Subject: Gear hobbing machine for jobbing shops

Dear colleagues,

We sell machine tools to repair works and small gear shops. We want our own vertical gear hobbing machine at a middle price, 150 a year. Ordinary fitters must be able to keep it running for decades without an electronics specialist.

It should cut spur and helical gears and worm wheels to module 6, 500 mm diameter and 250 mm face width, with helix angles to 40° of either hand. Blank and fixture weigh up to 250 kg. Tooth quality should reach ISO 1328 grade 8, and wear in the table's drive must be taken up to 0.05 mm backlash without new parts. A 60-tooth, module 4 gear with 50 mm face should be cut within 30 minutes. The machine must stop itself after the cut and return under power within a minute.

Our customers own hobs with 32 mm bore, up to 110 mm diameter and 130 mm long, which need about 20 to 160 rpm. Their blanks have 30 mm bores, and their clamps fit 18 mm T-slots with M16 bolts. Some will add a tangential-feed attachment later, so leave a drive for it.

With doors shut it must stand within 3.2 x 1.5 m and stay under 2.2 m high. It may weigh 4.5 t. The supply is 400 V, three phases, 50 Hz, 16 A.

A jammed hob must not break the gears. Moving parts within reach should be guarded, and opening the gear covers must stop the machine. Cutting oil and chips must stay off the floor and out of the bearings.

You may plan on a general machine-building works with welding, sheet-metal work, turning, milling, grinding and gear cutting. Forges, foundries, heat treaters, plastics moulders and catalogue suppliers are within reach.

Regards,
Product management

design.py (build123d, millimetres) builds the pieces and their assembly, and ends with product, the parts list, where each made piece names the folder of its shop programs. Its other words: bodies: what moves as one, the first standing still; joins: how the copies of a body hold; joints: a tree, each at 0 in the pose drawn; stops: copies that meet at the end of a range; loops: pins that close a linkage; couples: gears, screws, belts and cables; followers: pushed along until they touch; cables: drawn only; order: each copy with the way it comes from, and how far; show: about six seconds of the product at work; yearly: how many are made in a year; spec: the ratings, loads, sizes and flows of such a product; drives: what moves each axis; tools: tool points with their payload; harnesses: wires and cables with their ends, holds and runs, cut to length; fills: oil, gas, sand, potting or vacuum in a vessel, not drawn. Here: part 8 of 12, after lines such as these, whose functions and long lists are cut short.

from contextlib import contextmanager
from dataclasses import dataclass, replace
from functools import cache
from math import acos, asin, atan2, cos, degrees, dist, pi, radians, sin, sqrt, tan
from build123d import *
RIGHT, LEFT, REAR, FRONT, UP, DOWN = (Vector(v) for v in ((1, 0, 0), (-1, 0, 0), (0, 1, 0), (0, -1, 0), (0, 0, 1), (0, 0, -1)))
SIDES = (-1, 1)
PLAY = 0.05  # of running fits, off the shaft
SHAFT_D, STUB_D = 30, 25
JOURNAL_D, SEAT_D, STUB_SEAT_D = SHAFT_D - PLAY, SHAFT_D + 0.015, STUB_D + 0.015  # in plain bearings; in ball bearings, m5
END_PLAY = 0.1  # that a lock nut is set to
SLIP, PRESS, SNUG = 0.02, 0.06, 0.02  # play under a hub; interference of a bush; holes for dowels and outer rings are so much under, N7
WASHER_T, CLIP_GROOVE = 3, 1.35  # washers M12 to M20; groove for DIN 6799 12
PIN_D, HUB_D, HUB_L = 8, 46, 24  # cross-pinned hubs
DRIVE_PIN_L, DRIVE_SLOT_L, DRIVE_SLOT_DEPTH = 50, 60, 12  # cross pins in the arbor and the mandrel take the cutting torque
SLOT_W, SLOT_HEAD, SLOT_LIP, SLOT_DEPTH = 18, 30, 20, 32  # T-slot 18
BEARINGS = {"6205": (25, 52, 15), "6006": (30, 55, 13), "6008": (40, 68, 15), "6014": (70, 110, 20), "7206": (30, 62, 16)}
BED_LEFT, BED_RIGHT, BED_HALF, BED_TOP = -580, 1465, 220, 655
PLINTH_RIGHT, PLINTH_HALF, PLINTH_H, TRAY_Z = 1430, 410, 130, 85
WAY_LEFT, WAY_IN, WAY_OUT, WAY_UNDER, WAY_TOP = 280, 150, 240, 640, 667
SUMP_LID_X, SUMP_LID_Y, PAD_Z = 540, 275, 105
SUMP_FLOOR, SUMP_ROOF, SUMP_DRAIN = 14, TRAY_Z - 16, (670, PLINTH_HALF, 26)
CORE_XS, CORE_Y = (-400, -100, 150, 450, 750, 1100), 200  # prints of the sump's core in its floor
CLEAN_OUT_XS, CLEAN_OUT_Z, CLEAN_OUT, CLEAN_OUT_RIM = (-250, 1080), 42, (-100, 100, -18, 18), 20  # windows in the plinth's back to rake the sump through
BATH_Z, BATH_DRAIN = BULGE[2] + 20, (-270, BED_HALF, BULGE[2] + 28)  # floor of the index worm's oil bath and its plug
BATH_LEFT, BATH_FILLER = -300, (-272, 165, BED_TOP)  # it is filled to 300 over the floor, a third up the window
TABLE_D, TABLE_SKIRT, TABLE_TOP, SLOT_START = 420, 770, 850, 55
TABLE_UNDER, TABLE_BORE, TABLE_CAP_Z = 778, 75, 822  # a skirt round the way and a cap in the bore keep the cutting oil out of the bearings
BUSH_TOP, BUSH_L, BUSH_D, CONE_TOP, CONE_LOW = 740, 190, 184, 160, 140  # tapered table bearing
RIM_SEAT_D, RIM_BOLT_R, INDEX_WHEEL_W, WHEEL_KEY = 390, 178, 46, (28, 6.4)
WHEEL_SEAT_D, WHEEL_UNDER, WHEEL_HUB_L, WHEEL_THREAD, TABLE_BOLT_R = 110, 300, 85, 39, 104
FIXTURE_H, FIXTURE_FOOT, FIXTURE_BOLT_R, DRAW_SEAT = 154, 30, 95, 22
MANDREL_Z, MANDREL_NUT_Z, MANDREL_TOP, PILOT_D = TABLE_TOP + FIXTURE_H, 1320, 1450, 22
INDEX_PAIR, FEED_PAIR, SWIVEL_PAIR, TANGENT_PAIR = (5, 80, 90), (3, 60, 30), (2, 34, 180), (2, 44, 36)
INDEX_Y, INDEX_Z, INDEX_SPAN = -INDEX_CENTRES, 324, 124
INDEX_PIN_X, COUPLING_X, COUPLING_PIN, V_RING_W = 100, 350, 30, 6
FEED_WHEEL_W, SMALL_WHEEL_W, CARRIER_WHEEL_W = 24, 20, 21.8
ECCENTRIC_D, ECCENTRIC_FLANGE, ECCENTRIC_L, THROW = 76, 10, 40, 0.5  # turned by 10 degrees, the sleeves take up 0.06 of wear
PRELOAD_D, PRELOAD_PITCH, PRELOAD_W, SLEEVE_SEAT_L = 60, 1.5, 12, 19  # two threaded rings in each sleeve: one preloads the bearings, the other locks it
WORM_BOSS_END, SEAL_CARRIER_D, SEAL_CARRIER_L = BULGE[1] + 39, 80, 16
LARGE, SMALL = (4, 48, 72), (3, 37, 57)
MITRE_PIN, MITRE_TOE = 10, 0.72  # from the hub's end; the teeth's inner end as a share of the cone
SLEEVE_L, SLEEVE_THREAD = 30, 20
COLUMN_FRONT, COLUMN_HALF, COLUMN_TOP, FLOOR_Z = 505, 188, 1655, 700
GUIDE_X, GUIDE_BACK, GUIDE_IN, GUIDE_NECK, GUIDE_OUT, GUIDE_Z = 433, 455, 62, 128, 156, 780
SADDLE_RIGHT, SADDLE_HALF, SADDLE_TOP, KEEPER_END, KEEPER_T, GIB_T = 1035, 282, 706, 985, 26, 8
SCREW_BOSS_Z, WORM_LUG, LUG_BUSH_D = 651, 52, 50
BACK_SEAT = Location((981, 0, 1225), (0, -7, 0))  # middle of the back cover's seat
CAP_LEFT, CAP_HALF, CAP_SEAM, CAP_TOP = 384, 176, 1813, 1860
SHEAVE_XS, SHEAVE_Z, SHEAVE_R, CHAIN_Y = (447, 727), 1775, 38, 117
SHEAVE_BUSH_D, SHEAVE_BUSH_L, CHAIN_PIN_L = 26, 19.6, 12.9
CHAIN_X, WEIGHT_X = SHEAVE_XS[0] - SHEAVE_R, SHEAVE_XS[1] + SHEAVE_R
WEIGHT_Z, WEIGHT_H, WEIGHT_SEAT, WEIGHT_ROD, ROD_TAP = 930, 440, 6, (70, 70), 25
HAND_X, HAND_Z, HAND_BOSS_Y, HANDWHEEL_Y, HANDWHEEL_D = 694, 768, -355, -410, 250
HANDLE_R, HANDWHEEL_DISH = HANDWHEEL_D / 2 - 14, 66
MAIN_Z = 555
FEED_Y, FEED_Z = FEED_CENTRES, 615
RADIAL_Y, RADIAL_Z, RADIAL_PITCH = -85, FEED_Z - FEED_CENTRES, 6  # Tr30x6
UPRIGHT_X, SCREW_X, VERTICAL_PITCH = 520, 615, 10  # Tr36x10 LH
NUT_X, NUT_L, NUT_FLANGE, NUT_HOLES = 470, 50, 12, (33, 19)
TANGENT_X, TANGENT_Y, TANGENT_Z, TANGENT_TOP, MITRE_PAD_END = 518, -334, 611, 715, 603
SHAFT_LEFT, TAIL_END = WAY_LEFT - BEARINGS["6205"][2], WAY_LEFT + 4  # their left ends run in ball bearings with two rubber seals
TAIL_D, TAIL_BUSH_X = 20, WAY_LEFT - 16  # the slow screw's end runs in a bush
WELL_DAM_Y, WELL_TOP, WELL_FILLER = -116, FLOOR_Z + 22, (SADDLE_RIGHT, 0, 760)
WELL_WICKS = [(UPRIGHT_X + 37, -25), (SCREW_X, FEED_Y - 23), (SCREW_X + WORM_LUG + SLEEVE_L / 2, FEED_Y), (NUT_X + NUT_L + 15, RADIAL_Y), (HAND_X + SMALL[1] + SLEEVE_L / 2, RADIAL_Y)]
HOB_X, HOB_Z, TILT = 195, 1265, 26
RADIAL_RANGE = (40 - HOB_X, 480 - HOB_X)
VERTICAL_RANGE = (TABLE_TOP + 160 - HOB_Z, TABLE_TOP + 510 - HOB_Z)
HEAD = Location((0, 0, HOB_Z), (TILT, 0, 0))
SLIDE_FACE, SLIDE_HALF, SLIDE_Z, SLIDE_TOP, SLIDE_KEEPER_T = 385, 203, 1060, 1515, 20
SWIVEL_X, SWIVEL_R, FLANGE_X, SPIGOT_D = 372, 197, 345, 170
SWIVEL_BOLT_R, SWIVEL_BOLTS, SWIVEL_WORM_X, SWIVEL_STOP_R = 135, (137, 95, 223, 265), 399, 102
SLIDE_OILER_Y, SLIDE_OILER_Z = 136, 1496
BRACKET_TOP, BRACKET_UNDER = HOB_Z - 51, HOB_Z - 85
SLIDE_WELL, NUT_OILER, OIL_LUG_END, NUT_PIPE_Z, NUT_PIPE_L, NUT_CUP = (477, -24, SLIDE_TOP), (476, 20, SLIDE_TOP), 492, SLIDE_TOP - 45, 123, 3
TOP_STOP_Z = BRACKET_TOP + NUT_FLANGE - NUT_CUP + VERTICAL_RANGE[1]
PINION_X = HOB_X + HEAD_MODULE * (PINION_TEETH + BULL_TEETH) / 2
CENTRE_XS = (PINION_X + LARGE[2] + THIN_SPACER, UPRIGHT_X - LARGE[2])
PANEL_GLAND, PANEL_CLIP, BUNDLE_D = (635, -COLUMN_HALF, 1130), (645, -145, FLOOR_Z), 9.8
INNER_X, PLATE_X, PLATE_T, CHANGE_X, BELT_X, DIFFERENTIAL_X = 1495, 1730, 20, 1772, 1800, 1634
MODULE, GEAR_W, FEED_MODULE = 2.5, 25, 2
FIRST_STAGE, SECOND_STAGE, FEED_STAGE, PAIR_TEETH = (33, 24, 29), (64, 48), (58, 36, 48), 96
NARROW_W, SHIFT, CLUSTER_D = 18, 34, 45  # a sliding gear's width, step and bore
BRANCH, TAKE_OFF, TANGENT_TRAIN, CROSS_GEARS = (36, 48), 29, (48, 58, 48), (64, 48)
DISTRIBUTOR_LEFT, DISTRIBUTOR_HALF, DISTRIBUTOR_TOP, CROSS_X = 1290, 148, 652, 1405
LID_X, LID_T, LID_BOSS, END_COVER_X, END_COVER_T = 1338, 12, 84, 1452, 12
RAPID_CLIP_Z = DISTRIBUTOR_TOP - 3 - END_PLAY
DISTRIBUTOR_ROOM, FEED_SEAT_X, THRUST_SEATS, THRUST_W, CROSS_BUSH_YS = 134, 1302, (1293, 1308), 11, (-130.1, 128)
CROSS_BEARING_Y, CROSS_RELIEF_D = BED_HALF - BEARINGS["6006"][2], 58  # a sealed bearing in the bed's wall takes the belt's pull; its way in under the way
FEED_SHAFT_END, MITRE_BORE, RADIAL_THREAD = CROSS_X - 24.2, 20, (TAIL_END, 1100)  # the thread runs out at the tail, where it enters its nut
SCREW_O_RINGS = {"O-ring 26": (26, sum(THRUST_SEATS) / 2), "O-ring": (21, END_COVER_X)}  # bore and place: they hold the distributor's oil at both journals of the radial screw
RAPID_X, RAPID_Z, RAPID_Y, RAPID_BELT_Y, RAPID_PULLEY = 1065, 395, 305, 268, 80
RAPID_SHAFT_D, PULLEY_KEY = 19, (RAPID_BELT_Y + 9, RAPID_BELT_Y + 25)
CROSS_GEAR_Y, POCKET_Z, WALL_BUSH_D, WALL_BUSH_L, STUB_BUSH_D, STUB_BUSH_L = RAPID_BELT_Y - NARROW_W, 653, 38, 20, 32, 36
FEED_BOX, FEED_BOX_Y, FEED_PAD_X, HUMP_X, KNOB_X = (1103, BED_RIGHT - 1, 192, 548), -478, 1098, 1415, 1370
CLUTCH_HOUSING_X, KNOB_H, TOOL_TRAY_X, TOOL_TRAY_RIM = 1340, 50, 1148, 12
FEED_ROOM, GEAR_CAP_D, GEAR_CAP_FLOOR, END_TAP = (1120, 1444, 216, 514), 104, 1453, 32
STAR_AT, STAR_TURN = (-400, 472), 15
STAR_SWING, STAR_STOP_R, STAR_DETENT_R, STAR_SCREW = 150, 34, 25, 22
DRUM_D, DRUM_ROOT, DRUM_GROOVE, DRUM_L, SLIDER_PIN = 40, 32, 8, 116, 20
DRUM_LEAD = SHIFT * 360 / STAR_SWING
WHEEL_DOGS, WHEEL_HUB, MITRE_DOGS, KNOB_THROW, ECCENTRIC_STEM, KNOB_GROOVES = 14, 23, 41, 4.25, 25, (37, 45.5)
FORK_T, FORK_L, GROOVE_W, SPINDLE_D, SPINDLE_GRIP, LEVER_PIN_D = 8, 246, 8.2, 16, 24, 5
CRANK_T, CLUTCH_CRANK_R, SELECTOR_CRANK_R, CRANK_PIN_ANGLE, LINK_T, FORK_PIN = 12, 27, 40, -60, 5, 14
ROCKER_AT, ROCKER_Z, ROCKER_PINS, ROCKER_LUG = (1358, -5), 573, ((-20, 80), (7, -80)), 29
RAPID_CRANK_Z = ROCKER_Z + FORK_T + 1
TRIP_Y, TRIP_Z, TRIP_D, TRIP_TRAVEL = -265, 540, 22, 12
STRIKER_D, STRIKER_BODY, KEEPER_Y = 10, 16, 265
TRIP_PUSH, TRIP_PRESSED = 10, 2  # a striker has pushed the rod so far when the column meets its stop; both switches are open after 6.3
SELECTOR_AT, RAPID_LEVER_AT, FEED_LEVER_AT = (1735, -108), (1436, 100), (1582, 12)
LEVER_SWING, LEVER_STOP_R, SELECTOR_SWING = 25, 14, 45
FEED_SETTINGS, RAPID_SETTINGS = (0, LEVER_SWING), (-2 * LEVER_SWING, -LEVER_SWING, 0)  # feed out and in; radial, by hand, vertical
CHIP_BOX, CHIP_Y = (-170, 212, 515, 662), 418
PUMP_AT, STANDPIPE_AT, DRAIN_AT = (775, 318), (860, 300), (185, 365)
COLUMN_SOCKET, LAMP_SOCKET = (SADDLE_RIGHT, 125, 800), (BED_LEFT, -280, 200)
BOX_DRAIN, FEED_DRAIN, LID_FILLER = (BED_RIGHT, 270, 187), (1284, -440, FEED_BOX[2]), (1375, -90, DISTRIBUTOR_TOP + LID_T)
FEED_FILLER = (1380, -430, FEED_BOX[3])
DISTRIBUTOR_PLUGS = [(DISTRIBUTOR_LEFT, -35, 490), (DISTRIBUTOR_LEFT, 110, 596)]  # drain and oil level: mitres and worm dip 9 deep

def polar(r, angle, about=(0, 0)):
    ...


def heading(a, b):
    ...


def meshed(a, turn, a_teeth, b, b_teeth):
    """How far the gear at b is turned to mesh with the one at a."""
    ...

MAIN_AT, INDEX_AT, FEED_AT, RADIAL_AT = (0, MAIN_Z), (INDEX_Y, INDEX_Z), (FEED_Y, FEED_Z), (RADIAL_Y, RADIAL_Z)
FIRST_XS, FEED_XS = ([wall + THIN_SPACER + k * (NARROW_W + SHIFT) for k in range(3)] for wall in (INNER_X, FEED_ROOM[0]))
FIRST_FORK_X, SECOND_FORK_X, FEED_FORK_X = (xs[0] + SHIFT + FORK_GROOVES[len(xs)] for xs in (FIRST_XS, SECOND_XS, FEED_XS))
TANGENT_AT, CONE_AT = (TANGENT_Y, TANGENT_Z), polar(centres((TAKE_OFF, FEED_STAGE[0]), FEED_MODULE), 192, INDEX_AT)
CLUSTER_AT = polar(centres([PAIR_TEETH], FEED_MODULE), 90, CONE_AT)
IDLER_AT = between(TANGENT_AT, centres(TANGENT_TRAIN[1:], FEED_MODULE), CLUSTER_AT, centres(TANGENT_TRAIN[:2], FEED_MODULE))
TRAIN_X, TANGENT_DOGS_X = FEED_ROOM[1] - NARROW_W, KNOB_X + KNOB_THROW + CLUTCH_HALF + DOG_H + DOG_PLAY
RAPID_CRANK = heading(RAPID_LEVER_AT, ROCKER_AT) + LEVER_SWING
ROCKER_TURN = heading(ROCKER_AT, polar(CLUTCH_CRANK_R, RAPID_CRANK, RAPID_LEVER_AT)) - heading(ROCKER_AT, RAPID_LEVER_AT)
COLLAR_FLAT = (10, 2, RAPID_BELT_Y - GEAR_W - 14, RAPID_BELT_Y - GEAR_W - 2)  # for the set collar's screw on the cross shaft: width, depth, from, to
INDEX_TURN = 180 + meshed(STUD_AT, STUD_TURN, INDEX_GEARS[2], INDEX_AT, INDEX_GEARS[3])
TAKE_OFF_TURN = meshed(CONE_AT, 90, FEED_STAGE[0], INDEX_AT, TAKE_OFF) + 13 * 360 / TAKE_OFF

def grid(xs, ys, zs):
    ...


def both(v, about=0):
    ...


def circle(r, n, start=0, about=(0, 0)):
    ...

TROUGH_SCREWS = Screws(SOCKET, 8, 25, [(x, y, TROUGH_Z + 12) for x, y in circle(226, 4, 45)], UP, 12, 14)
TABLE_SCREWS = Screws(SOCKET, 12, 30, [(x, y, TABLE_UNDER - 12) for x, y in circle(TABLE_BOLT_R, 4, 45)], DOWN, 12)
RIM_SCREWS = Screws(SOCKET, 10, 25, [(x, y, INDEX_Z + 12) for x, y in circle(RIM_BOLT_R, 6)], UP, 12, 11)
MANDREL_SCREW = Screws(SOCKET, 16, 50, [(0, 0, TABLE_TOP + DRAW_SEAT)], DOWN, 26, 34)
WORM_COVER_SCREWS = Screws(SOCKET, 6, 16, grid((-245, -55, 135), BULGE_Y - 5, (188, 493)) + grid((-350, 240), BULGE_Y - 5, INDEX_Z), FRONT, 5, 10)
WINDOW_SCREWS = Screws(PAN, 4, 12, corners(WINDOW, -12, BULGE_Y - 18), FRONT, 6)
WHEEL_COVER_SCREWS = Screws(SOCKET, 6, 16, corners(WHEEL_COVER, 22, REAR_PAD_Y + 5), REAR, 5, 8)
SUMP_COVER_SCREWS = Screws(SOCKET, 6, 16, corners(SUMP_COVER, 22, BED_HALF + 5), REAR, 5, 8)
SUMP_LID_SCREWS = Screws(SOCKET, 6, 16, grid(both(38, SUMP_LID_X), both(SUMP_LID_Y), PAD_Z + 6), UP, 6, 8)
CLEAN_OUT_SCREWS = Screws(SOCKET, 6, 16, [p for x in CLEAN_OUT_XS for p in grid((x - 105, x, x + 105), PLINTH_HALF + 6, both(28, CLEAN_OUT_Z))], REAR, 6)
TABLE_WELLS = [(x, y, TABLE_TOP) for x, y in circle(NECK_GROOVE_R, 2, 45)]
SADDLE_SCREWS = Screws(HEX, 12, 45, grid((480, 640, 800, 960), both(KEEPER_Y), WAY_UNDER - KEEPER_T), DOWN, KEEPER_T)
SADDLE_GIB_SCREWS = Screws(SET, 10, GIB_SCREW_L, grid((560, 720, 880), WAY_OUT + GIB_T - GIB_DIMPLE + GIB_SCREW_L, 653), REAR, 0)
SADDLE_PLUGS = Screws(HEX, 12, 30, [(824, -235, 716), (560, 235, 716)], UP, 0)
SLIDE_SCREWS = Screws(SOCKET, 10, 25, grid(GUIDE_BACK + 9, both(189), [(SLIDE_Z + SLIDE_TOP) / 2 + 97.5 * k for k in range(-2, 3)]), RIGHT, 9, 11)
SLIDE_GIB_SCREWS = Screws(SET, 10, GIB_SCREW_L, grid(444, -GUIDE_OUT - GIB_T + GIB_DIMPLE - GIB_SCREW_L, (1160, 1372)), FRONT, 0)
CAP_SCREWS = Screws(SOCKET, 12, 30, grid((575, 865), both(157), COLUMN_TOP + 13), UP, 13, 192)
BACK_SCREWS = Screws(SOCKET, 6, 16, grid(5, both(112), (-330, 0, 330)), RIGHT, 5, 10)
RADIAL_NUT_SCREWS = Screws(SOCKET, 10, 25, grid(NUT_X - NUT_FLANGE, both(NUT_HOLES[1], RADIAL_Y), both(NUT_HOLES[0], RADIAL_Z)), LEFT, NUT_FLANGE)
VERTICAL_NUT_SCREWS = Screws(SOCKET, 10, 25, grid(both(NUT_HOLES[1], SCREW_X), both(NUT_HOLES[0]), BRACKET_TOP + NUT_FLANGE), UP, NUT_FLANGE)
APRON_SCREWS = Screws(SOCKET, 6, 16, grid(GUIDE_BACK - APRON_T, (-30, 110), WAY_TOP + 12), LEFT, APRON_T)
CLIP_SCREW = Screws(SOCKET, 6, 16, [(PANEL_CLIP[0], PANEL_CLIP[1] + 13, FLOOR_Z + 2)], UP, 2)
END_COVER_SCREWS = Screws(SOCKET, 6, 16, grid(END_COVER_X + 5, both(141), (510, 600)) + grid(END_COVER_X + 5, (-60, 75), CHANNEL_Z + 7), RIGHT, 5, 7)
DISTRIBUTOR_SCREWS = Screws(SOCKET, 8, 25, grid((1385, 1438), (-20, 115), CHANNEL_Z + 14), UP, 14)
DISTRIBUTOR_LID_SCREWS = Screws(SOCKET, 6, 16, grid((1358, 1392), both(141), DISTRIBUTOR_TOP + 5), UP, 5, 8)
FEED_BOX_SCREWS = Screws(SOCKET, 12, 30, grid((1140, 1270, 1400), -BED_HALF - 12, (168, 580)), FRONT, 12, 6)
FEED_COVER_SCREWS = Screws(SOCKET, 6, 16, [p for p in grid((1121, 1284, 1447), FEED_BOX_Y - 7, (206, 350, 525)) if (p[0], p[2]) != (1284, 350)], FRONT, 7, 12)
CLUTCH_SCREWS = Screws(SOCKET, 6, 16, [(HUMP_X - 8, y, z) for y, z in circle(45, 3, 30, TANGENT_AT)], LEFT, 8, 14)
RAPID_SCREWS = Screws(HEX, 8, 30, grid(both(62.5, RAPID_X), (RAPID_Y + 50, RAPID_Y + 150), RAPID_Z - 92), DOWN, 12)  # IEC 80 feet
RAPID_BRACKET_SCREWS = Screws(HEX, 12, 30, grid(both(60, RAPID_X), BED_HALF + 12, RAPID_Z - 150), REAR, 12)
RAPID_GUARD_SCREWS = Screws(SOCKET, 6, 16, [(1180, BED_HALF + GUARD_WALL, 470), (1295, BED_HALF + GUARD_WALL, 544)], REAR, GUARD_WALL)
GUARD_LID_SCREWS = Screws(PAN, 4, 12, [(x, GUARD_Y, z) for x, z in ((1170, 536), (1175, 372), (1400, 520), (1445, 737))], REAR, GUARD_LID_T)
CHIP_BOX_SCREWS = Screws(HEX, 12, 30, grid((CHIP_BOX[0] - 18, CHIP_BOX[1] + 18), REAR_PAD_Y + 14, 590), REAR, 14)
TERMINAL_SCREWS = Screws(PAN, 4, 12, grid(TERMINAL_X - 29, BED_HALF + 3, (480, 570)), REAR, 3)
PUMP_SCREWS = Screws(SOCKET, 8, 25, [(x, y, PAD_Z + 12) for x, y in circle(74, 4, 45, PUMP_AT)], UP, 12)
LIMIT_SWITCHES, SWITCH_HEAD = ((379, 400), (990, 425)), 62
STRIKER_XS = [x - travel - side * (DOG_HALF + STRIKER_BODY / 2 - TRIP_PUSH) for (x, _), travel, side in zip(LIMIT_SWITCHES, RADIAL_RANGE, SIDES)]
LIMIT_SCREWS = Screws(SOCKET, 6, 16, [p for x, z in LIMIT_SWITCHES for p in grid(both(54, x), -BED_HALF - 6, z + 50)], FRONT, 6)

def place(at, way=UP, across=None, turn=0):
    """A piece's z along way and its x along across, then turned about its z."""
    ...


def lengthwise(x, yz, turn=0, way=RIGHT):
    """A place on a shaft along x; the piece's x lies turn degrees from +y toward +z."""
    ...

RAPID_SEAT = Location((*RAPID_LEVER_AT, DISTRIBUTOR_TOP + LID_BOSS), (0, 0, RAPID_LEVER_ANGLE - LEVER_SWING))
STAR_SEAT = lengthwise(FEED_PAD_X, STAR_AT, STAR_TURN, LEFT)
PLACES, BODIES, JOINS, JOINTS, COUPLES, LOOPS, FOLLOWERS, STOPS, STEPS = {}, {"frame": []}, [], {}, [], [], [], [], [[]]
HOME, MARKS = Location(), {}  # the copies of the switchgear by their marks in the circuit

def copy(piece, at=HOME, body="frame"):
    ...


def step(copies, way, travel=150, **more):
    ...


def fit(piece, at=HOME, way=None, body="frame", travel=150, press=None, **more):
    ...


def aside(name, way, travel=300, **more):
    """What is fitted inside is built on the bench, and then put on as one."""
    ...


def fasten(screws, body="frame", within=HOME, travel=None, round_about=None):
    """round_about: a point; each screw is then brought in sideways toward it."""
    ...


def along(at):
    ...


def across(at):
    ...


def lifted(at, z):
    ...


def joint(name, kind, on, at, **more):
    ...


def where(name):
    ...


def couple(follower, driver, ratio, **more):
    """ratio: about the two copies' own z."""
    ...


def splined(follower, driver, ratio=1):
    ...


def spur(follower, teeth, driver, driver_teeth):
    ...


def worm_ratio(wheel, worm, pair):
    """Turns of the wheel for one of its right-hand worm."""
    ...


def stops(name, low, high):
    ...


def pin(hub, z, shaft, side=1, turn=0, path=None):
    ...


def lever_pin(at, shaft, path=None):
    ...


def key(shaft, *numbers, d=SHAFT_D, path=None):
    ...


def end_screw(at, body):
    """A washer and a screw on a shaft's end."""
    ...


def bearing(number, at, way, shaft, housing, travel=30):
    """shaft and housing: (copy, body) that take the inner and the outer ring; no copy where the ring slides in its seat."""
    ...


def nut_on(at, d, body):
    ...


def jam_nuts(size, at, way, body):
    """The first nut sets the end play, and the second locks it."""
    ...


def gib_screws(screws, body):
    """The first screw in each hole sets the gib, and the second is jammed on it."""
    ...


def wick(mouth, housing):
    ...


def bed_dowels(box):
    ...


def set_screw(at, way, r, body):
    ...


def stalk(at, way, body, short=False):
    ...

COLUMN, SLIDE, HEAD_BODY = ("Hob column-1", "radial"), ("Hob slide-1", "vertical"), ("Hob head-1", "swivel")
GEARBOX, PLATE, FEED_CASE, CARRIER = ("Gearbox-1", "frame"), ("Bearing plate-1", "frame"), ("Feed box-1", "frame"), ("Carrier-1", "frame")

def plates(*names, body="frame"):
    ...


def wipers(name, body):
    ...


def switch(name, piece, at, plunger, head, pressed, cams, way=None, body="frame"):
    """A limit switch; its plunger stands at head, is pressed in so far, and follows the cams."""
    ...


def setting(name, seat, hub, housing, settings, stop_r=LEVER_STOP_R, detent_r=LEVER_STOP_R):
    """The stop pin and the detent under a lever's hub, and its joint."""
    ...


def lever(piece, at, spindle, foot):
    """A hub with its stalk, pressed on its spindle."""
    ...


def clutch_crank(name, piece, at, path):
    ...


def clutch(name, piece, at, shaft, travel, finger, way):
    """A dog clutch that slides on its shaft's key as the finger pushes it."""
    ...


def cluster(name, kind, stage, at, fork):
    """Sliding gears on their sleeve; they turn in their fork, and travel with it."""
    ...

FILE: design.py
def stage_gears(kind, stage, xs, at, body, way, travel=200):
    """The fixed gears of a stage, fitted from way."""
    row = [(f"{kind} gear {teeth}", x) for teeth, x in zip(stage, xs)]
    fitted = {x: fit(piece, lifted(at, x), way, body, travel) for piece, x in sorted(row, key=lambda item: item[1], reverse=way.X < 0)}
    return [fitted[x] for x in xs]


def fit_bed():
    fit("Bed")
    for at in grid(CORE_XS, both(CORE_Y), SUMP_FLOOR - 2):
        fit("Sealing cap 55", place(at, DOWN), DOWN, travel=20, press="Bed-1")
    for at in grid(CLEAN_OUT_XS, PLINTH_HALF, CLEAN_OUT_Z):
        fit("Sump cover", Pos(at), REAR)
    fasten(CLEAN_OUT_SCREWS)
    fit("Screw plug", place(SUMP_DRAIN, REAR), REAR)
    for at, shaft in ((MAIN_AT, "Main shaft"), (FEED_AT, "Feed shaft")):
        bearing("6205", lengthwise(SHAFT_LEFT, at), RIGHT, (f"{shaft}-1", shaft.lower()), ("Bed-1", "frame"))
    fit("Sheave bush", lengthwise(TAIL_BUSH_X, RADIAL_AT), RIGHT, travel=30, press="Bed-1")
    fit("Wheel gasket", way=REAR)
    for piece, screws in (("Wheel cover", WHEEL_COVER_SCREWS), ("Bed cover", SUMP_COVER_SCREWS), ("Terminal block", TERMINAL_SCREWS)):
        fit(piece, way=REAR)
        fasten(screws)
    for y in both(SUMP_LID_Y):
        fit("Sump lid", Pos(SUMP_LID_X, y, PAD_Z), [UP * 60, REAR * y])
    fasten(SUMP_LID_SCREWS)
    fit("Coolant pump", Pos(*PUMP_AT, PAD_Z), [UP * 108, REAR * 300])
    fasten(PUMP_SCREWS, travel=600)
    with aside("chip box", [UP * 50, REAR * 300]):
        box = fit("Chip box")
        JOINS.append([fit("Chip screen", Pos(14, 321, CHIP_BOX[3] - 10), UP), box, "rests"])
        fit("Drain pipe", way=DOWN)
    fasten(CHIP_BOX_SCREWS)
    drawer = fit("Chip drawer", way=LEFT, body=joint("chip drawer", "slide", "frame", lengthwise(CHIP_BOX[0], (330, 580), way=LEFT), range=[0, 330], comes_out=True), travel=340)
    stops("chip drawer", [drawer, box], None)

def fit_table():
    joint("table", "hinge", "frame", Pos(0, 0, TABLE_TOP))
    index = joint("index shaft", "hinge", "frame", lengthwise(0, INDEX_AT))
    fit("Table bush", Pos(0, 0, BUSH_TOP), UP, travel=240, press="Bed-1")
    fit("Trough", way=UP)
    fasten(TROUGH_SCREWS)
    wheel = place((0, 0, INDEX_Z), UP, FRONT)
    jam_nuts("KM26", place((0, 0, BUSH_TOP - BUSH_L - PLAY), DOWN), [DOWN * 110, FRONT * 450], "table")
    with aside("index wheel", [UP * 77, FRONT * 40, LEFT * 40, FRONT * 560]):
        fit("Wheel centre", wheel, body="table")
        fit("Index wheel", wheel, UP, "table")
        fasten(RIM_SCREWS, "table")
        for x, y in circle(RIM_BOLT_R, 2):
            fit("Dowel 12x30", wheel * Pos(x, y, -15), UP, "table", 45, "Wheel centre-1")
    with aside("table", UP, 520):
        spindle = fit("Table spindle", body="table")
        fit("Key 28x16x70", place((0, 10 - WHEEL_SEAT_D / 2, WHEEL_UNDER + 8), UP, FRONT), FRONT, "table", 20, spindle)
        table = fit("Table", way=UP, body="table")
        fasten(TABLE_SCREWS, "table")
        fit("Sealing cap 55", place((0, 0, TABLE_CAP_Z), DOWN), UP, "table", 40, table)
        for at in TABLE_WELLS:
            wick(at, table)
    jam_nuts("KM20", place((0, 0, WHEEL_UNDER), DOWN), [DOWN * (WHEEL_THREAD + 4), FRONT * 420], "table")
    for side in SIDES:
        at = lengthwise(side * INDEX_SPAN, (INDEX_Y, INDEX_Z - THROW), 90, RIGHT * side)
        with aside(f"worm bearing at {side * INDEX_SPAN}", [LEFT * side * (ECCENTRIC_L + 2), FRONT * 120]):
            fit("Eccentric sleeve", at)
            bearing("7206", at * Pos(THROW, 0, 0), LEFT * side, ("Worm shaft-1", index), (None, "frame"))
            for z in (0, PRELOAD_W):
                fit("Preload ring", lifted(at, BEARINGS["7206"][2] + z), RIGHT * side, travel=30)
        set_screw(lifted(at, (ECCENTRIC_FLANGE + ECCENTRIC_L) / 2), FRONT, (ECCENTRIC_D - SLIP) / 2, "frame")
    worm = fit("Index worm", lengthwise(0, INDEX_AT, INDEX_TURN + 180), FRONT, index)
    pin(worm, INDEX_PIN_X, fit("Worm shaft", lengthwise(0, INDEX_AT, INDEX_TURN), RIGHT, index, 460), -1)
    couple("Index wheel-1", worm, worm_ratio("Index wheel-1", worm, INDEX_PAIR))
    at = lengthwise(WORM_BOSS_END, INDEX_AT, way=LEFT)
    fit("V-ring", lifted(at, SEAL_CARRIER_L), RIGHT, index, 90, "Worm shaft-1")
    fit("Seal carrier", at, RIGHT, travel=90, press="Bed-1")
    fit("Screw plug", Pos(BATH_FILLER), [UP * 14, LEFT * 100])
    fit("Case plug", place(BATH_DRAIN, REAR), REAR)
    for piece, screws in (("Worm gasket", None), ("Worm cover", WORM_COVER_SCREWS), ("Window gasket", None), ("Window", None), ("Window frame", WINDOW_SCREWS)):
        fit(piece, way=FRONT)
        if screws:
            fasten(screws)
    for k, ((x, z), name, plunger) in enumerate(zip(LIMIT_SWITCHES, ("depth switch", "rapid switch"), ("Long plunger", "Short plunger"))):
        with aside(name, FRONT, 250):
            switch(name, "Limit switch", Pos(x, -BED_HALF, z), plunger, Pos(x, TRIP_Y, z + SWITCH_HEAD), TRIP_PRESSED, [f"Trip dog-{2 - k}"])
            if not k:
                fit("Switch conduit", way=RIGHT)
    fasten(LIMIT_SCREWS)


def fit_fixture():
    bolts = circle(FIXTURE_BOLT_R, 4)
    for x, y in bolts:
        fit("T-bolt", place((x, y, TABLE_TOP - SLOT_LIP), across=Vector(x, y)), Vector(x, y).normalized(), "table")
    with aside("fixture", UP, 80):
        fit("Fixture", Pos(0, 0, TABLE_TOP), body="table")
        with aside("mandrel", UP, 150):
            mandrel = fit("Mandrel", Pos(0, 0, MANDREL_Z), body="table")
            fit("Dowel 8x50", place((-DRIVE_PIN_L / 2, 0, MANDREL_Z - DRIVE_SLOT_DEPTH / 2), RIGHT, UP), RIGHT, "table", DRIVE_PIN_L, mandrel)
        fasten(MANDREL_SCREW, "table")
        fit("Collar nut", Pos(0, 0, MANDREL_NUT_Z), UP, "table")
    for x, y in bolts:
        nut_on(Pos(x, y, TABLE_TOP + FIXTURE_FOOT), 16, "table")


def fit_slide():
    wick(SLIDE_WELL, fit("Hob slide", body="vertical"))
    centre = joint("centre shaft", "hinge", "vertical", lengthwise(0, (0, HOB_Z)))
    riding = joint("slide mitre", "hinge", "vertical", Pos(UPRIGHT_X, 0, HOB_Z))
    for x, way in zip(CENTRE_XS, (RIGHT, LEFT)):
        bearing("7206", lengthwise(x, (0, HOB_Z), way=way), -way, ("Centre shaft-1", centre), SLIDE, 60)
    down = place((UPRIGHT_X, 0, HOB_Z), DOWN)
    for z in (16, 1):
        bearing("6008", lifted(down, LARGE[1] + z), UP, ("Large sliding mitre-2", riding), SLIDE, 50)
    fit("Large sliding mitre", down, UP, riding)
    jam_nuts("KM8", lifted(down, LARGE[1] + 1 + SLEEVE_L), DOWN, riding)
    gear = fit("Large mitre", lengthwise(UPRIGHT_X, (0, HOB_Z), 90, LEFT), [UP * 100, RIGHT * 150], centre)
    with aside("centre shaft", LEFT, 140):
        shaft = fit("Centre shaft", lengthwise(0, (0, HOB_Z), 90), body=centre)
        fit("Bearing spacer", lifted(where(shaft), PINION_X + LARGE[2]), LEFT, centre)
        pin(fit("Large mitre", lengthwise(PINION_X, (0, HOB_Z), 90), LEFT, centre), LARGE[2] - MITRE_PIN, shaft)
    pin(gear, LARGE[2] - MITRE_PIN, shaft, path=[UP * 68, RIGHT * 250])
    couple("Large sliding mitre-2", gear, -1)
    for angle in SWIVEL_BOLTS:
        at = HEAD * lengthwise(SWIVEL_X + SLOT_LIP, polar(SWIVEL_BOLT_R, angle), angle, LEFT)
        fit("T-bolt", at, RIGHT, "swivel", 140, turn={"at": [0, 0, HOB_Z], "axis": list(RIGHT), "angle": 360 * (angle > 180) - angle - TILT})


def fit_column():
    joint("radial", "slide", "frame", lengthwise(GUIDE_BACK, (0, WAY_TOP)), range=list(RADIAL_RANGE), after={"left clamp": 60, "right clamp": 60}, holds_by=["Radial screw-1", "Radial nut-1"])
    joint("vertical", "slide", "radial", Pos(GUIDE_X, 0, HOB_Z), range=list(VERTICAL_RANGE))
    main, feed, screw = lengthwise(UPRIGHT_X, MAIN_AT, 90), lengthwise(SCREW_X, FEED_AT, 180), lengthwise(HAND_X, RADIAL_AT, 90)
    upright, wheel, link = place((UPRIGHT_X, 0, MAIN_Z), UP, LEFT), place((SCREW_X, 0, FEED_Z), UP, REAR), place((HAND_X, *RADIAL_AT), UP, FRONT)
    hand = place((HAND_X, RADIAL_Y, HAND_Z), FRONT, DOWN)
    for name, at in (("foot mitre", main), ("feed worm", feed), ("screw mitre", screw), ("upright shaft", upright), ("vertical screw", wheel), ("hand link", link), ("handwheel", hand)):
        joint(name, "hinge", "radial", at)
    with aside("hob column", UP, 260):
        fit("Hob column", body="radial")
        # Hob drive and feed gears under the floor
        for z in (SCREW_BOSS_Z, FLOOR_Z - WALL_BUSH_L - 1):
            fit("Wall bush", Pos(SCREW_X, 0, z), UP, "radial", 1100, COLUMN[0])
        for at in (lengthwise(SCREW_X + WORM_LUG, FEED_AT, 90), lifted(screw, SMALL[1])):
            fit("Lug bush", at, RIGHT, "radial", 400, COLUMN[0])
        for x, y in WELL_WICKS:
            fit("Wick", Pos(x, y, FLOOR_Z), [UP * 60, Vector(WEIGHT_X - x, -y), UP * 1000], "radial", press=COLUMN[0])
        fit("Screw plug", place(WELL_FILLER, RIGHT), RIGHT, "radial")
        bearing("6006", lifted(upright, LARGE[2]), DOWN, ("Upright shaft-1", "upright shaft"), COLUMN, 160)
        for z in (16, 1):
            bearing("6008", lifted(main, LARGE[1] + z), LEFT, ("Large sliding mitre-1", "foot mitre"), COLUMN, 160)
        foot = fit("Large sliding mitre", main, LEFT, "foot mitre", 180)
        jam_nuts("KM8", lifted(main, LARGE[1] + 1 + SLEEVE_L), RIGHT, "foot mitre")
        low = fit("Large mitre", upright, LEFT, "upright shaft")
        worm_wheel = fit("Feed wheel", wheel, [REAR * 150, DOWN * 150], "vertical screw")
        fit("Radial nut", lengthwise(NUT_X, RADIAL_AT, 90), LEFT, "radial")
        fasten(RADIAL_NUT_SCREWS, "radial")
        with aside("hob slide", LEFT, 260):
            fit_slide()
        fit("Slide gib", way=UP, body="vertical", travel=620)
        gib_screws(SLIDE_GIB_SCREWS, "vertical")
        fit("Slide keeper", place((0, 0, SLIDE_Z + SLIDE_TOP), DOWN), FRONT, "vertical")
        fit("Slide keeper", way=REAR, body="vertical")
        fasten(SLIDE_SCREWS, "vertical", travel=150, round_about=(None, 0, None))
        wipers("Slide", "vertical")
        shaft = fit("Upright shaft", lifted(upright, -MAIN_Z), UP, "upright shaft", 1100)
        bearing("6006", place((UPRIGHT_X, 0, COLUMN_TOP), DOWN), UP, (shaft, "upright shaft"), COLUMN)
        pin(low, LARGE[2] - MITRE_PIN, shaft)
        splined(shaft, "Large sliding mitre-2")
        couple(foot, low, -1)
        washers = [copy(f"Bearing 51106 {ring}", Pos(SCREW_X, 0, FLOOR_Z + z), body) for ring, z, body in (("outer", 0, "radial"), ("inner", 5.5, "vertical screw"))]
        step(washers, [UP * 200, RIGHT * 150, UP * 900])
        with aside("vertical screw", UP, 1100):
            lead = fit("Vertical screw", lifted(wheel, -FEED_Z), body="vertical screw", press=washers[1])
            fit("Vertical nut", place((SCREW_X, 0, BRACKET_TOP), DOWN, REAR), UP, "vertical", 200)
            top_stop = end_screw(lifted(wheel, TOP_STOP_Z - FEED_Z), "vertical screw")
        fasten(VERTICAL_NUT_SCREWS, "vertical", travel=480)
        fit("Oil pipe", lengthwise(OIL_LUG_END - 12, (NUT_OILER[1], NUT_PIPE_Z)), [RIGHT * 100, UP * 300], "vertical")
        pin(worm_wheel, FEED_WHEEL_W, lead, path=[REAR * 90, DOWN * 200])
        stops("vertical", ["Hob slide-1", "Hob column-1"], ["Vertical nut-1", top_stop])
        stops("radial", ["Hob column-1", "Bed-1"], ["Hob column-1", "Bed-1"])
        couple(lead, "Vertical nut-1", -360 / VERTICAL_PITCH, left=True)
        worm = copy("Sliding worm", feed, "feed worm")
        step([worm], [LEFT * 52, REAR * 80, DOWN * 150], lead=pi * FEED_PAIR[0], at=list(feed.position))
        jam_nuts("KM8", lifted(feed, WORM_LUG + SLEEVE_L + END_PLAY), RIGHT, "feed worm")
        couple(worm, worm_wheel, 1 / worm_ratio(worm_wheel, worm, FEED_PAIR))
        # The handwheel's train
        keyed = fit("Screw mitre", screw, [LEFT * 52, DOWN * 120], "screw mitre")
        jam_nuts("KM8", lifted(screw, SMALL[1] + SLEEVE_L + END_PLAY), RIGHT, "screw mitre")
        lower = fit("Small mitre", link, [LEFT * 40, DOWN * 120], "hand link")
        with aside("hand link", UP, 1150):
            stub = fit("Hand link", link, body="hand link")
            pin(upper := fit("Small mitre", place(hand.position, DOWN, FRONT), UP, "hand link"), SMALL[2] - MITRE_PIN, stub)
        pin(lower, SMALL[2] - MITRE_PIN, stub)
        gear = fit("Small mitre", hand, [UP * 100, REAR * 60, UP * 900], "handwheel")
        pin(gear, SMALL[2] - MITRE_PIN, shaft := fit("Hand shaft", hand, FRONT, "handwheel", 280), -1)
        dial = lifted(hand, RADIAL_Y - HAND_BOSS_Y)
        fit("Hand dial", dial, FRONT, "handwheel")
        set_screw(lifted(dial, 42), DOWN, JOURNAL_D / 2, "handwheel")
        hub = lifted(hand, RADIAL_Y - HANDWHEEL_Y) * Rot(0, 0, -18)
        pin(fit("Handwheel", hub, FRONT, "handwheel"), 12, shaft, turn=18)
        fit("Wheel handle", hub * Pos(HANDLE_R, 0, HANDWHEEL_DISH + 17), FRONT, "handwheel")
        couple(lower, keyed, -1)
        couple(gear, upper, -1)
        # Counterweight and cap
        fit("Column socket", place(COLUMN_SOCKET, RIGHT), RIGHT, "radial")
        fit("Cable clip", Pos(PANEL_CLIP), [UP * 60, REAR * 20, UP * 1000], "radial")
        fasten(CLIP_SCREW, "radial", travel=1000)
        fit("Small gland", place(PANEL_GLAND, FRONT), FRONT, "radial")
        for at in grid(WEIGHT_X + WEIGHT_ROD[0], both(WEIGHT_ROD[1]), FLOOR_Z):
            fit("Guide rod", Pos(at), UP, "radial", 1000)
        fit("Counterweight", Pos(WEIGHT_X, 0, WEIGHT_Z), UP, "counterweight", 750)
        joint("counterweight", "slide", "radial", Pos(WEIGHT_X, 0, WEIGHT_Z), range=[-v for v in VERTICAL_RANGE[::-1]])
        COUPLES.append({"follows": "counterweight", "drive": "vertical", "ratio": -1, "cable": True})
        for y in both(CHAIN_Y):
            fit("Eye bolt M10", place((WEIGHT_X, y, WEIGHT_Z + WEIGHT_H - WEIGHT_SEAT), turn=90), UP, "counterweight", 40)
            fit("Chain", Pos(CHAIN_X, y, SLIDE_TOP), UP, "vertical")
        fit("Oiler", Pos(NUT_OILER), UP, "vertical", 60)
        for at in grid(SLIDE_FACE, both(SLIDE_OILER_Y), SLIDE_OILER_Z):
            fit("Oiler", place(at, LEFT), LEFT, "vertical", 20)
        with aside("column cap", UP):
            cap = fit("Column cap", body="radial")
            for x, y, z in grid(SHEAVE_XS, SIDES, SHEAVE_Z):
                with aside(f"sheave at {x}, {y * CHAIN_Y}", DOWN, 200):
                    sheave = fit("Sheave", at := place((x, y * CHAIN_Y, z), REAR), body="radial")
                    fit("Sheave bush", lifted(at, -SHEAVE_BUSH_L / 2), REAR, "radial", 30, sheave)
                fit("Sheave pin", place((x, y * CAP_HALF, z), REAR * y), REAR * y, "radial", press=cap)
        fasten(CAP_SCREWS, "radial")
        fit("Back cover", BACK_SEAT, across(BACK_SEAT), "radial")
        fasten(BACK_SCREWS, "radial", BACK_SEAT)
        fit("Cover handle", BACK_SEAT * place((14, 0, 178), RIGHT), across(BACK_SEAT), "radial")
        fasten(SADDLE_PLUGS, "radial")
        fit("Apron", way=LEFT, body="radial")
        fasten(APRON_SCREWS, "radial")
        plates("Type plate", "Number plate", "Feed plate", body="radial")
    fit("Saddle gib", way=RIGHT, body="radial", travel=1050)
    gib_screws(SADDLE_GIB_SCREWS, "radial")
    for side in SIDES:
        fit("Saddle keeper", Location((0, side * KEEPER_Y, WAY_UNDER - KEEPER_T / 2), (90 - 90 * side, 0, 0)), REAR * side, "radial")
    fasten(SADDLE_SCREWS, "radial")
    for at in grid(STRIKER_XS, -KEEPER_Y, WAY_UNDER - KEEPER_T):
        fit("Striker", place(at, DOWN, REAR), DOWN, "radial", 22)
    wipers("Saddle", "radial")


def fit_distributor():
    feed, screw, cross = lengthwise(0, FEED_AT, 90), lengthwise(0, RADIAL_AT, 90), place((CROSS_X, 0, FEED_Z), REAR, DOWN)
    rocker, crank_at = Location((*ROCKER_AT, ROCKER_Z), (0, 0, ROCKER_TURN)), Location((*RAPID_LEVER_AT, RAPID_CRANK_Z), (0, 0, RAPID_CRANK))
    for name, at in (("feed shaft", feed), ("feed mitre", feed), ("radial screw", screw), ("radial wheel", screw), ("cross shaft", cross)):
        joint(name, "hinge", "frame", at)
    joint("rocker", "hinge", "frame", rocker)
    (feed_x, radial_x), stroke = ((rocker * Pos(at)).position.X for at in ROCKER_PINS), round(2 * ROCKER_PINS[0][1] * sin(radians(-ROCKER_TURN)), 1)
    with aside("distributor", RIGHT, 200):
        box = fit("Distributor")
        for y, way in zip(CROSS_BUSH_YS, (FRONT, REAR)):
            fit("Wall bush", lifted(cross, y), way, press=box)
        fit("Sealing cap 55", lifted(cross, -DISTRIBUTOR_HALF), FRONT, press=box)
        fit("Shaft seal 30", lengthwise(DISTRIBUTOR_LEFT, MAIN_AT), LEFT, press=box)
        for at in DISTRIBUTOR_PLUGS:
            fit("Set screw M8x10", place(at, LEFT), LEFT, travel=20)
    fasten(DISTRIBUTOR_SCREWS)
    bed_dowels("Distributor")
    # The radial screw between its thrust bearings, and the feed shaft, each with its clutch
    seats = [lengthwise(x, RADIAL_AT, 90, way) for x, way in zip(THRUST_SEATS, (LEFT, RIGHT))]
    for at in seats:
        step([copy("Bearing 51106 outer", at), copy("Bearing 51106 inner", lifted(at, THRUST_W / 2), "radial screw")], along(at))
    collar = fit("Collar", lifted(seats[0], THRUST_W), UP, "radial screw", 200)
    with aside("radial screw", RIGHT, 1230):
        lead = fit("Radial screw", screw, body="radial screw")
        pin(fit("Collar", lifted(seats[1], THRUST_W), RIGHT, "radial screw"), HUB_L / 2, lead)
        for piece, (_, x) in SCREW_O_RINGS.items():
            fit(piece, lifted(screw, x), RIGHT if x > CROSS_X else LEFT, "radial screw", 30 if x > CROSS_X else x)
        key(lead)
        clutch("radial clutch", "Dog clutch", lifted(screw, radial_x), "radial screw", stroke, "Dowel 8x20-2", RIGHT)
    pin(collar, HUB_L / 2, lead)
    splined(lead, "Radial nut-1", -360 / RADIAL_PITCH)
    splined("Screw mitre-1", lead)
    collar = fit("Collar", lengthwise(DISTRIBUTOR_LEFT, FEED_AT, 90, LEFT), UP, "feed shaft")
    with aside("feed shaft", RIGHT, 1230):
        shaft = fit("Feed shaft", feed, body="feed shaft")
        fit("Set collar", lifted(feed, FEED_SEAT_X + END_PLAY), RIGHT, "feed shaft")
        set_screw(lifted(feed, FEED_SEAT_X + END_PLAY + 8), UP, JOURNAL_D / 2, "feed shaft")
        key(shaft)
        dog = clutch("vertical clutch", "Dog clutch", lifted(feed, feed_x), "feed shaft", -stroke, "Dowel 8x20-1", RIGHT)
    pin(collar, HUB_L / 2, shaft)
    splined(shaft, "Sliding worm-1")
    with aside("rocker", [REAR * 28, RIGHT * 200]):
        arm = fit("Rocker", rocker, body="rocker")
        for at, z, way in zip(ROCKER_PINS, (0, FORK_T - 19), (UP, DOWN)):
            fit("Dowel 8x20", rocker * Pos(*at, z), way, "rocker", 30, arm)
    fit("Pivot screw", lifted(rocker, FORK_T), UP, "rocker")
    # The cross shaft drives both through loose gears
    loose = fit("Clutch wheel", lengthwise(CROSS_X, RADIAL_AT, 90, LEFT), RIGHT, "radial wheel")
    gear = fit("Clutch mitre", lengthwise(CROSS_X, FEED_AT, 90, LEFT), RIGHT, "feed mitre")
    fit("Washer M16", at := lifted(feed, FEED_SHAFT_END), RIGHT, "feed shaft", 20)
    fit("E-clip", lifted(at, WASHER_T), across(at), "feed shaft", 25)
    finger = clutch_crank("rapid lever", "Clutch crank", crank_at, [UP * 10, RIGHT * 100])
    mate = fit("Small mitre", place((CROSS_X, FEED_Y, FEED_Z), FRONT, DOWN), [RIGHT * 8, RIGHT * 4 + UP * 5, UP * 100], "cross shaft")
    worm = fit("Feed worm", lifted(cross, RADIAL_Y), UP, "cross shaft")
    collar = fit("Collar", place((CROSS_X, CROSS_BUSH_YS[1], FEED_Z), FRONT, DOWN), UP, "cross shaft")
    shaft = fit("Cross shaft", cross, REAR, "cross shaft", 450)
    for hub, z in ((mate, SMALL[2] - MITRE_PIN), (worm, 25 + HUB_L / 2), (collar, HUB_L / 2)):
        pin(hub, z, shaft, -1)
    fit("Rapid guard", way=REAR, travel=300)
    fasten(RAPID_GUARD_SCREWS)
    bearing("6006", lifted(cross, CROSS_BEARING_Y), REAR, (shaft, "cross shaft"), ("Bed-1", "frame"), 110)
    fit("Set collar", collar := place((CROSS_X, RAPID_BELT_Y - GEAR_W, FEED_Z), FRONT, RIGHT), REAR, "cross shaft")
    set_screw(lifted(collar, 8), RIGHT, JOURNAL_D / 2 - COLLAR_FLAT[1], "cross shaft")
    key(shaft)
    MARKS["cross gear"] = fit(f"Change gear {CROSS_GEARS[1]}", lifted(cross, RAPID_BELT_Y - GEAR_W), REAR, "cross shaft")
    fit("Key 6x6x16", cross * Pos(RAPID_SHAFT_D / 2 - 3.5, 0, PULLEY_KEY[0]), DOWN, "cross shaft", 10, shaft)
    pulley = fit("Rapid pulley", at := lifted(cross, RAPID_BELT_Y), REAR, "cross shaft")
    set_screw(lifted(at, 25), UP, (RAPID_SHAFT_D - SLIP) / 2, "cross shaft")
    COUPLES.append({"follows": "feed mitre", "drive": "feed shaft", "ratio": 1, "between": [gear, dog]})
    couple(mate, gear, -1)
    couple(loose, worm, worm_ratio(loose, worm, FEED_PAIR))
    with aside("distributor lid", UP):
        lid = fit("Distributor lid")
        plates("Rapid plate")
        fit("Case plug", Pos(LID_FILLER), UP)
        setting("rapid lever", RAPID_SEAT, "Rapid lever-1", lid, RAPID_SETTINGS)
        spindle = lever("Rapid lever", RAPID_SEAT * Rot(0, 0, LEVER_SWING), "Rapid spindle", crank_at * Rot(0, 0, CRANK_PIN_ANGLE))
        fit("Washer M16", under := Pos(*RAPID_LEVER_AT, RAPID_CLIP_Z), DOWN, "rapid lever")
        fit("E-clip", lifted(under, -1.3), RIGHT, "rapid lever", 25)
    fasten(DISTRIBUTOR_LID_SCREWS)
    lever_pin(lifted(crank_at, CRANK_T / 2) * Rot(0, 0, CRANK_PIN_ANGLE + 180), spindle)
    LOOPS.append({"between": ["rocker", "rapid lever"], "type": "slot", "at": list(where(finger).position), "axis": list(UP), "along": list((where(finger).position - rocker.position).normalized())})
    fit("Distributor gasket", way=RIGHT)
    with aside("distributor cover", RIGHT):
        cover = fit("Distributor cover")
        fit("Stub bush", lifted(screw, CROSS_X + WHEEL_HUB), LEFT, press=cover)
        fit("Shaft seal 30", lengthwise(END_COVER_X + END_COVER_T, MAIN_AT, way=LEFT), RIGHT, press=cover)
    fasten(END_COVER_SCREWS)
    # Rapid traverse
    fit("Rapid bracket", way=REAR, travel=300)
    fasten(RAPID_BRACKET_SCREWS)
    motor = place((RAPID_X, RAPID_Y, RAPID_Z), FRONT, UP)
    rotor = joint("rapid rotor", "hinge", "frame", motor)
    with aside("rapid motor", REAR):
        step([copy("Rapid motor", motor), copy("Rapid motor shaft", motor, rotor)], None)
        driver = fit("Rapid pulley", at := place((RAPID_X, RAPID_BELT_Y, RAPID_Z), REAR, UP), FRONT, rotor)
        set_screw(lifted(at, 25), DOWN, RAPID_SHAFT_D / 2, rotor)
    for x, y, z in RAPID_SCREWS.seats:
        fit("Nut M8", place((x, y, z + 22), turn=90), RIGHT if x > RAPID_X else LEFT, travel=40)
    fasten(RAPID_SCREWS, travel=300, round_about=(None, 0, None))
    belt = fit("Rapid belt", place((0, RAPID_BELT_Y, 0), REAR, UP), in_place="wound")
    COUPLES.append({"follows": rotor, "drive": "cross shaft", "between": [driver, pulley], "belt": belt})
    fit("Guard lid", way=REAR, travel=300)
    fasten(GUARD_LID_SCREWS)

def fit_feed_box():
    left, right, _, _ = FEED_ROOM
    idler_turn = meshed(CLUSTER_AT, -90, TANGENT_TRAIN[0], IDLER_AT, TANGENT_TRAIN[1])
    cone, spline, level, idler = lengthwise(0, CONE_AT, 90), lengthwise(0, CLUSTER_AT, -90), lengthwise(0, TANGENT_AT, 90), lengthwise(TRAIN_X, IDLER_AT, idler_turn)
    drum, index = lengthwise(0, STAR_AT, 180), "index shaft"
    for name, at in (("cone shaft", cone), ("cluster shaft", spline), ("idler", idler), ("clutch gear", level), ("tangent shaft", level)):
        joint(name, "hinge", "frame", at)
    joint("feed fork", "slide", "frame", drum, range=list(both(SHIFT)))
    with aside("feed box", FRONT):
        box = fit("Feed box")
        fit("Case plug", place(FEED_DRAIN, DOWN), DOWN)
        bearing("6006", lengthwise(left, CONE_AT, way=LEFT), RIGHT, ("Cone shaft-1", "cone shaft"), FEED_CASE)
        bearing("6205", lengthwise(left, CLUSTER_AT, way=LEFT), RIGHT, ("Cluster shaft-1", "cluster shaft"), FEED_CASE)
        with aside("idler", [DOWN * 60, LEFT * 60, FRONT * 250]):
            middle = fit("Idler gear", idler, body="idler")
            bearing("6205", lifted(idler, 1.5), LEFT, ("Dowel 25x40-1", "frame"), (middle, "idler"))
        fit("Dowel 25x40", lifted(idler, -2), RIGHT, press=box)
        # Three feeds
        pinion = fit("Index pinion", lengthwise(FEED_XS[0], INDEX_AT, TAKE_OFF_TURN), [RIGHT * 30, FRONT * 300], index)
        fit("Bearing spacer", lifted(cone, left), RIGHT, "cone shaft")
        fixed = stage_gears("Feed", FEED_STAGE, FEED_XS, cone, "cone shaft", RIGHT, 150)
        with aside("cone shaft", RIGHT, 380):
            key(shaft := fit("Cone shaft", cone, body="cone shaft"), 0, 1, 2)
        bearing("6006", lifted(cone, right), RIGHT, (shaft, "cone shaft"), FEED_CASE)
        fit("Sealing cap 55", lengthwise(FEED_BOX[1], CONE_AT, way=LEFT), RIGHT, press=box)
        with aside("feed cluster", [UP * 26, FRONT * 250]):
            sleeve, sliding = cluster("feed cluster", "feed", FEED_STAGE, lifted(spline, FEED_XS[0] + SHIFT), "feed fork")
        first = fit(f"Feed gear {TANGENT_TRAIN[0]}", lifted(spline, TRAIN_X), [LEFT * 40, FRONT * 250], "cluster shaft")
        fit("Set collar", collar := lengthwise(TRAIN_X, CLUSTER_AT, 180, LEFT), FRONT, "cluster shaft")
        with aside("cluster shaft", RIGHT, 380):
            key(shaft := fit("Cluster shaft", spline, body="cluster shaft"))
        set_screw(lifted(collar, 8), FRONT, (SHAFT_D - SLIP) / 2, "cluster shaft")
        bearing("6006", lifted(spline, right), RIGHT, (shaft, "cluster shaft"), FEED_CASE, 400)
        fit("Shaft seal 30", lengthwise(FEED_BOX[1], CLUSTER_AT, way=LEFT), RIGHT, travel=400, press=box)
        pin(fit("Collar", lengthwise(PLATE_X, CLUSTER_AT, -90, LEFT), RIGHT, "cluster shaft"), HUB_L / 2, shaft)
        spur(fixed[0], FEED_STAGE[0], pinion, TAKE_OFF)
        spur(sliding[1], PAIR_TEETH - FEED_STAGE[1], fixed[1], FEED_STAGE[1])
        splined(shaft, sleeve)
        # The star, its drum and the fork
        blade = lengthwise(FEED_FORK_X, CLUSTER_AT, heading(CLUSTER_AT, STAR_AT))
        slider = fit("Feed fork", blade, FRONT, "feed fork", 300, turn={"at": list(blade.position), "axis": list(RIGHT), "angle": 180 - heading(CLUSTER_AT, STAR_AT)})
        cam = fit("Shift drum", drum, RIGHT, "feed selector", 420)
        finger = fit("Dowel 6x14", place((FEED_FORK_X + SLIDER_PIN, STAR_AT[0] - DRUM_ROOT / 2 - 0.5, STAR_AT[1]), FRONT), FRONT, "feed fork", press=slider)
        COUPLES.append({"follows": "feed fork", "drive": "feed selector", "ratio": DRUM_LEAD / 360, "between": [finger, cam]})
        setting("feed selector", STAR_SEAT, "Star hub-1", box, both(STAR_SWING), STAR_STOP_R, STAR_DETENT_R)
        fit("Star hub", STAR_SEAT, LEFT, "feed selector")
        set_screw(lifted(STAR_SEAT, STAR_SCREW), STAR_SEAT.y_axis.direction, (SPINDLE_D - PLAY) / 2, "feed selector")
        for x, y in circle(29, 4):
            stalk((STAR_SEAT * Pos(x, y, 36)).position, ((STAR_SEAT * Pos(x, y, 0)).position - STAR_SEAT.position).normalized(), "feed selector", True)
        stalk(lifted(STAR_SEAT, 48).position, LEFT, "feed selector", True)
        last = fit("Clutch gear", lengthwise(right, TANGENT_AT, 90 + meshed(IDLER_AT, idler_turn, TANGENT_TRAIN[1], TANGENT_AT, TANGENT_TRAIN[2]), LEFT), RIGHT, "clutch gear")
        fit("Gear cap", level, RIGHT, press=box)
        spur(middle, TANGENT_TRAIN[1], first, TANGENT_TRAIN[0])
        spur(last, TANGENT_TRAIN[2], middle, TANGENT_TRAIN[1])
    for name in [copy(FEED_BOX_SCREWS.name, place(at, FRONT)) for at in FEED_BOX_SCREWS.seats]:
        step([name], [FRONT * 42, UP * 200] if where(name).position.Z > FEED_BOX[3] else FRONT, 300)
    bed_dowels("Feed box")
    sleeve = fit("Coupling", lengthwise(COUPLING_X, INDEX_AT, INDEX_TURN), RIGHT, index)
    shaft = fit("Index shaft", lengthwise(0, INDEX_AT, INDEX_TURN), RIGHT, index, 1150)
    for z, turn, held_in in ((-COUPLING_PIN, 0, "Worm shaft-1"), (COUPLING_PIN, 90, shaft)):
        at = lifted(where(sleeve), z) * Rot(0, 0, turn)
        for start in (-22.5, 2.5):
            fit("Dowel 8x20", place(at.position + across(at) * start, across(at), along(at)), across(at), index, 24 - start, held_in)
    pin(pinion, NARROW_W + HUB_L / 2, shaft)
    fit("Feed gasket", way=FRONT)
    fit("Feed cover", way=FRONT)
    fasten(FEED_COVER_SCREWS)
    # The tangential feed's shaft and clutch
    with aside("tangent shaft", [LEFT * 80, UP * 6, FRONT * 200]):
        shaft = fit("Tangent shaft", level, body="tangent shaft")
        housing = fit("Clutch housing", way=RIGHT)
        key(shaft, path=[UP * 5, RIGHT * 120])
        clutch("tangent clutch", "Dog clutch", lifted(level, KNOB_X - KNOB_THROW), "tangent shaft", 2 * KNOB_THROW, "Dowel 8x20-8", RIGHT)
        with aside(knob := "tangent knob", UP):
            stem = fit("Clutch eccentric", at := Location((KNOB_X, *TANGENT_AT), (0, 0, 180)), body=knob)
            fit("Dowel 8x20", at * Pos(KNOB_THROW, 0, 21), DOWN, knob, press=stem)
            brake = fit("O-ring", lifted(at, KNOB_GROOVES[1]), UP, knob)
            fit("Clutch knob", lifted(at, KNOB_H + END_PLAY), UP, knob)
        set_screw(Pos(KNOB_X, TANGENT_Y, TANGENT_Z + KNOB_GROOVES[0]), REAR, ECCENTRIC_STEM / 2 - 1.5, "frame")
        joint(knob, "hinge", "frame", at, holds_by=[brake, housing])
    fasten(CLUTCH_SCREWS, travel=200)
    end_screw(lifted(level, GEAR_CAP_FLOOR + PLAY), "tangent shaft")
    fit("Case plug", Pos(FEED_FILLER), UP, travel=30)
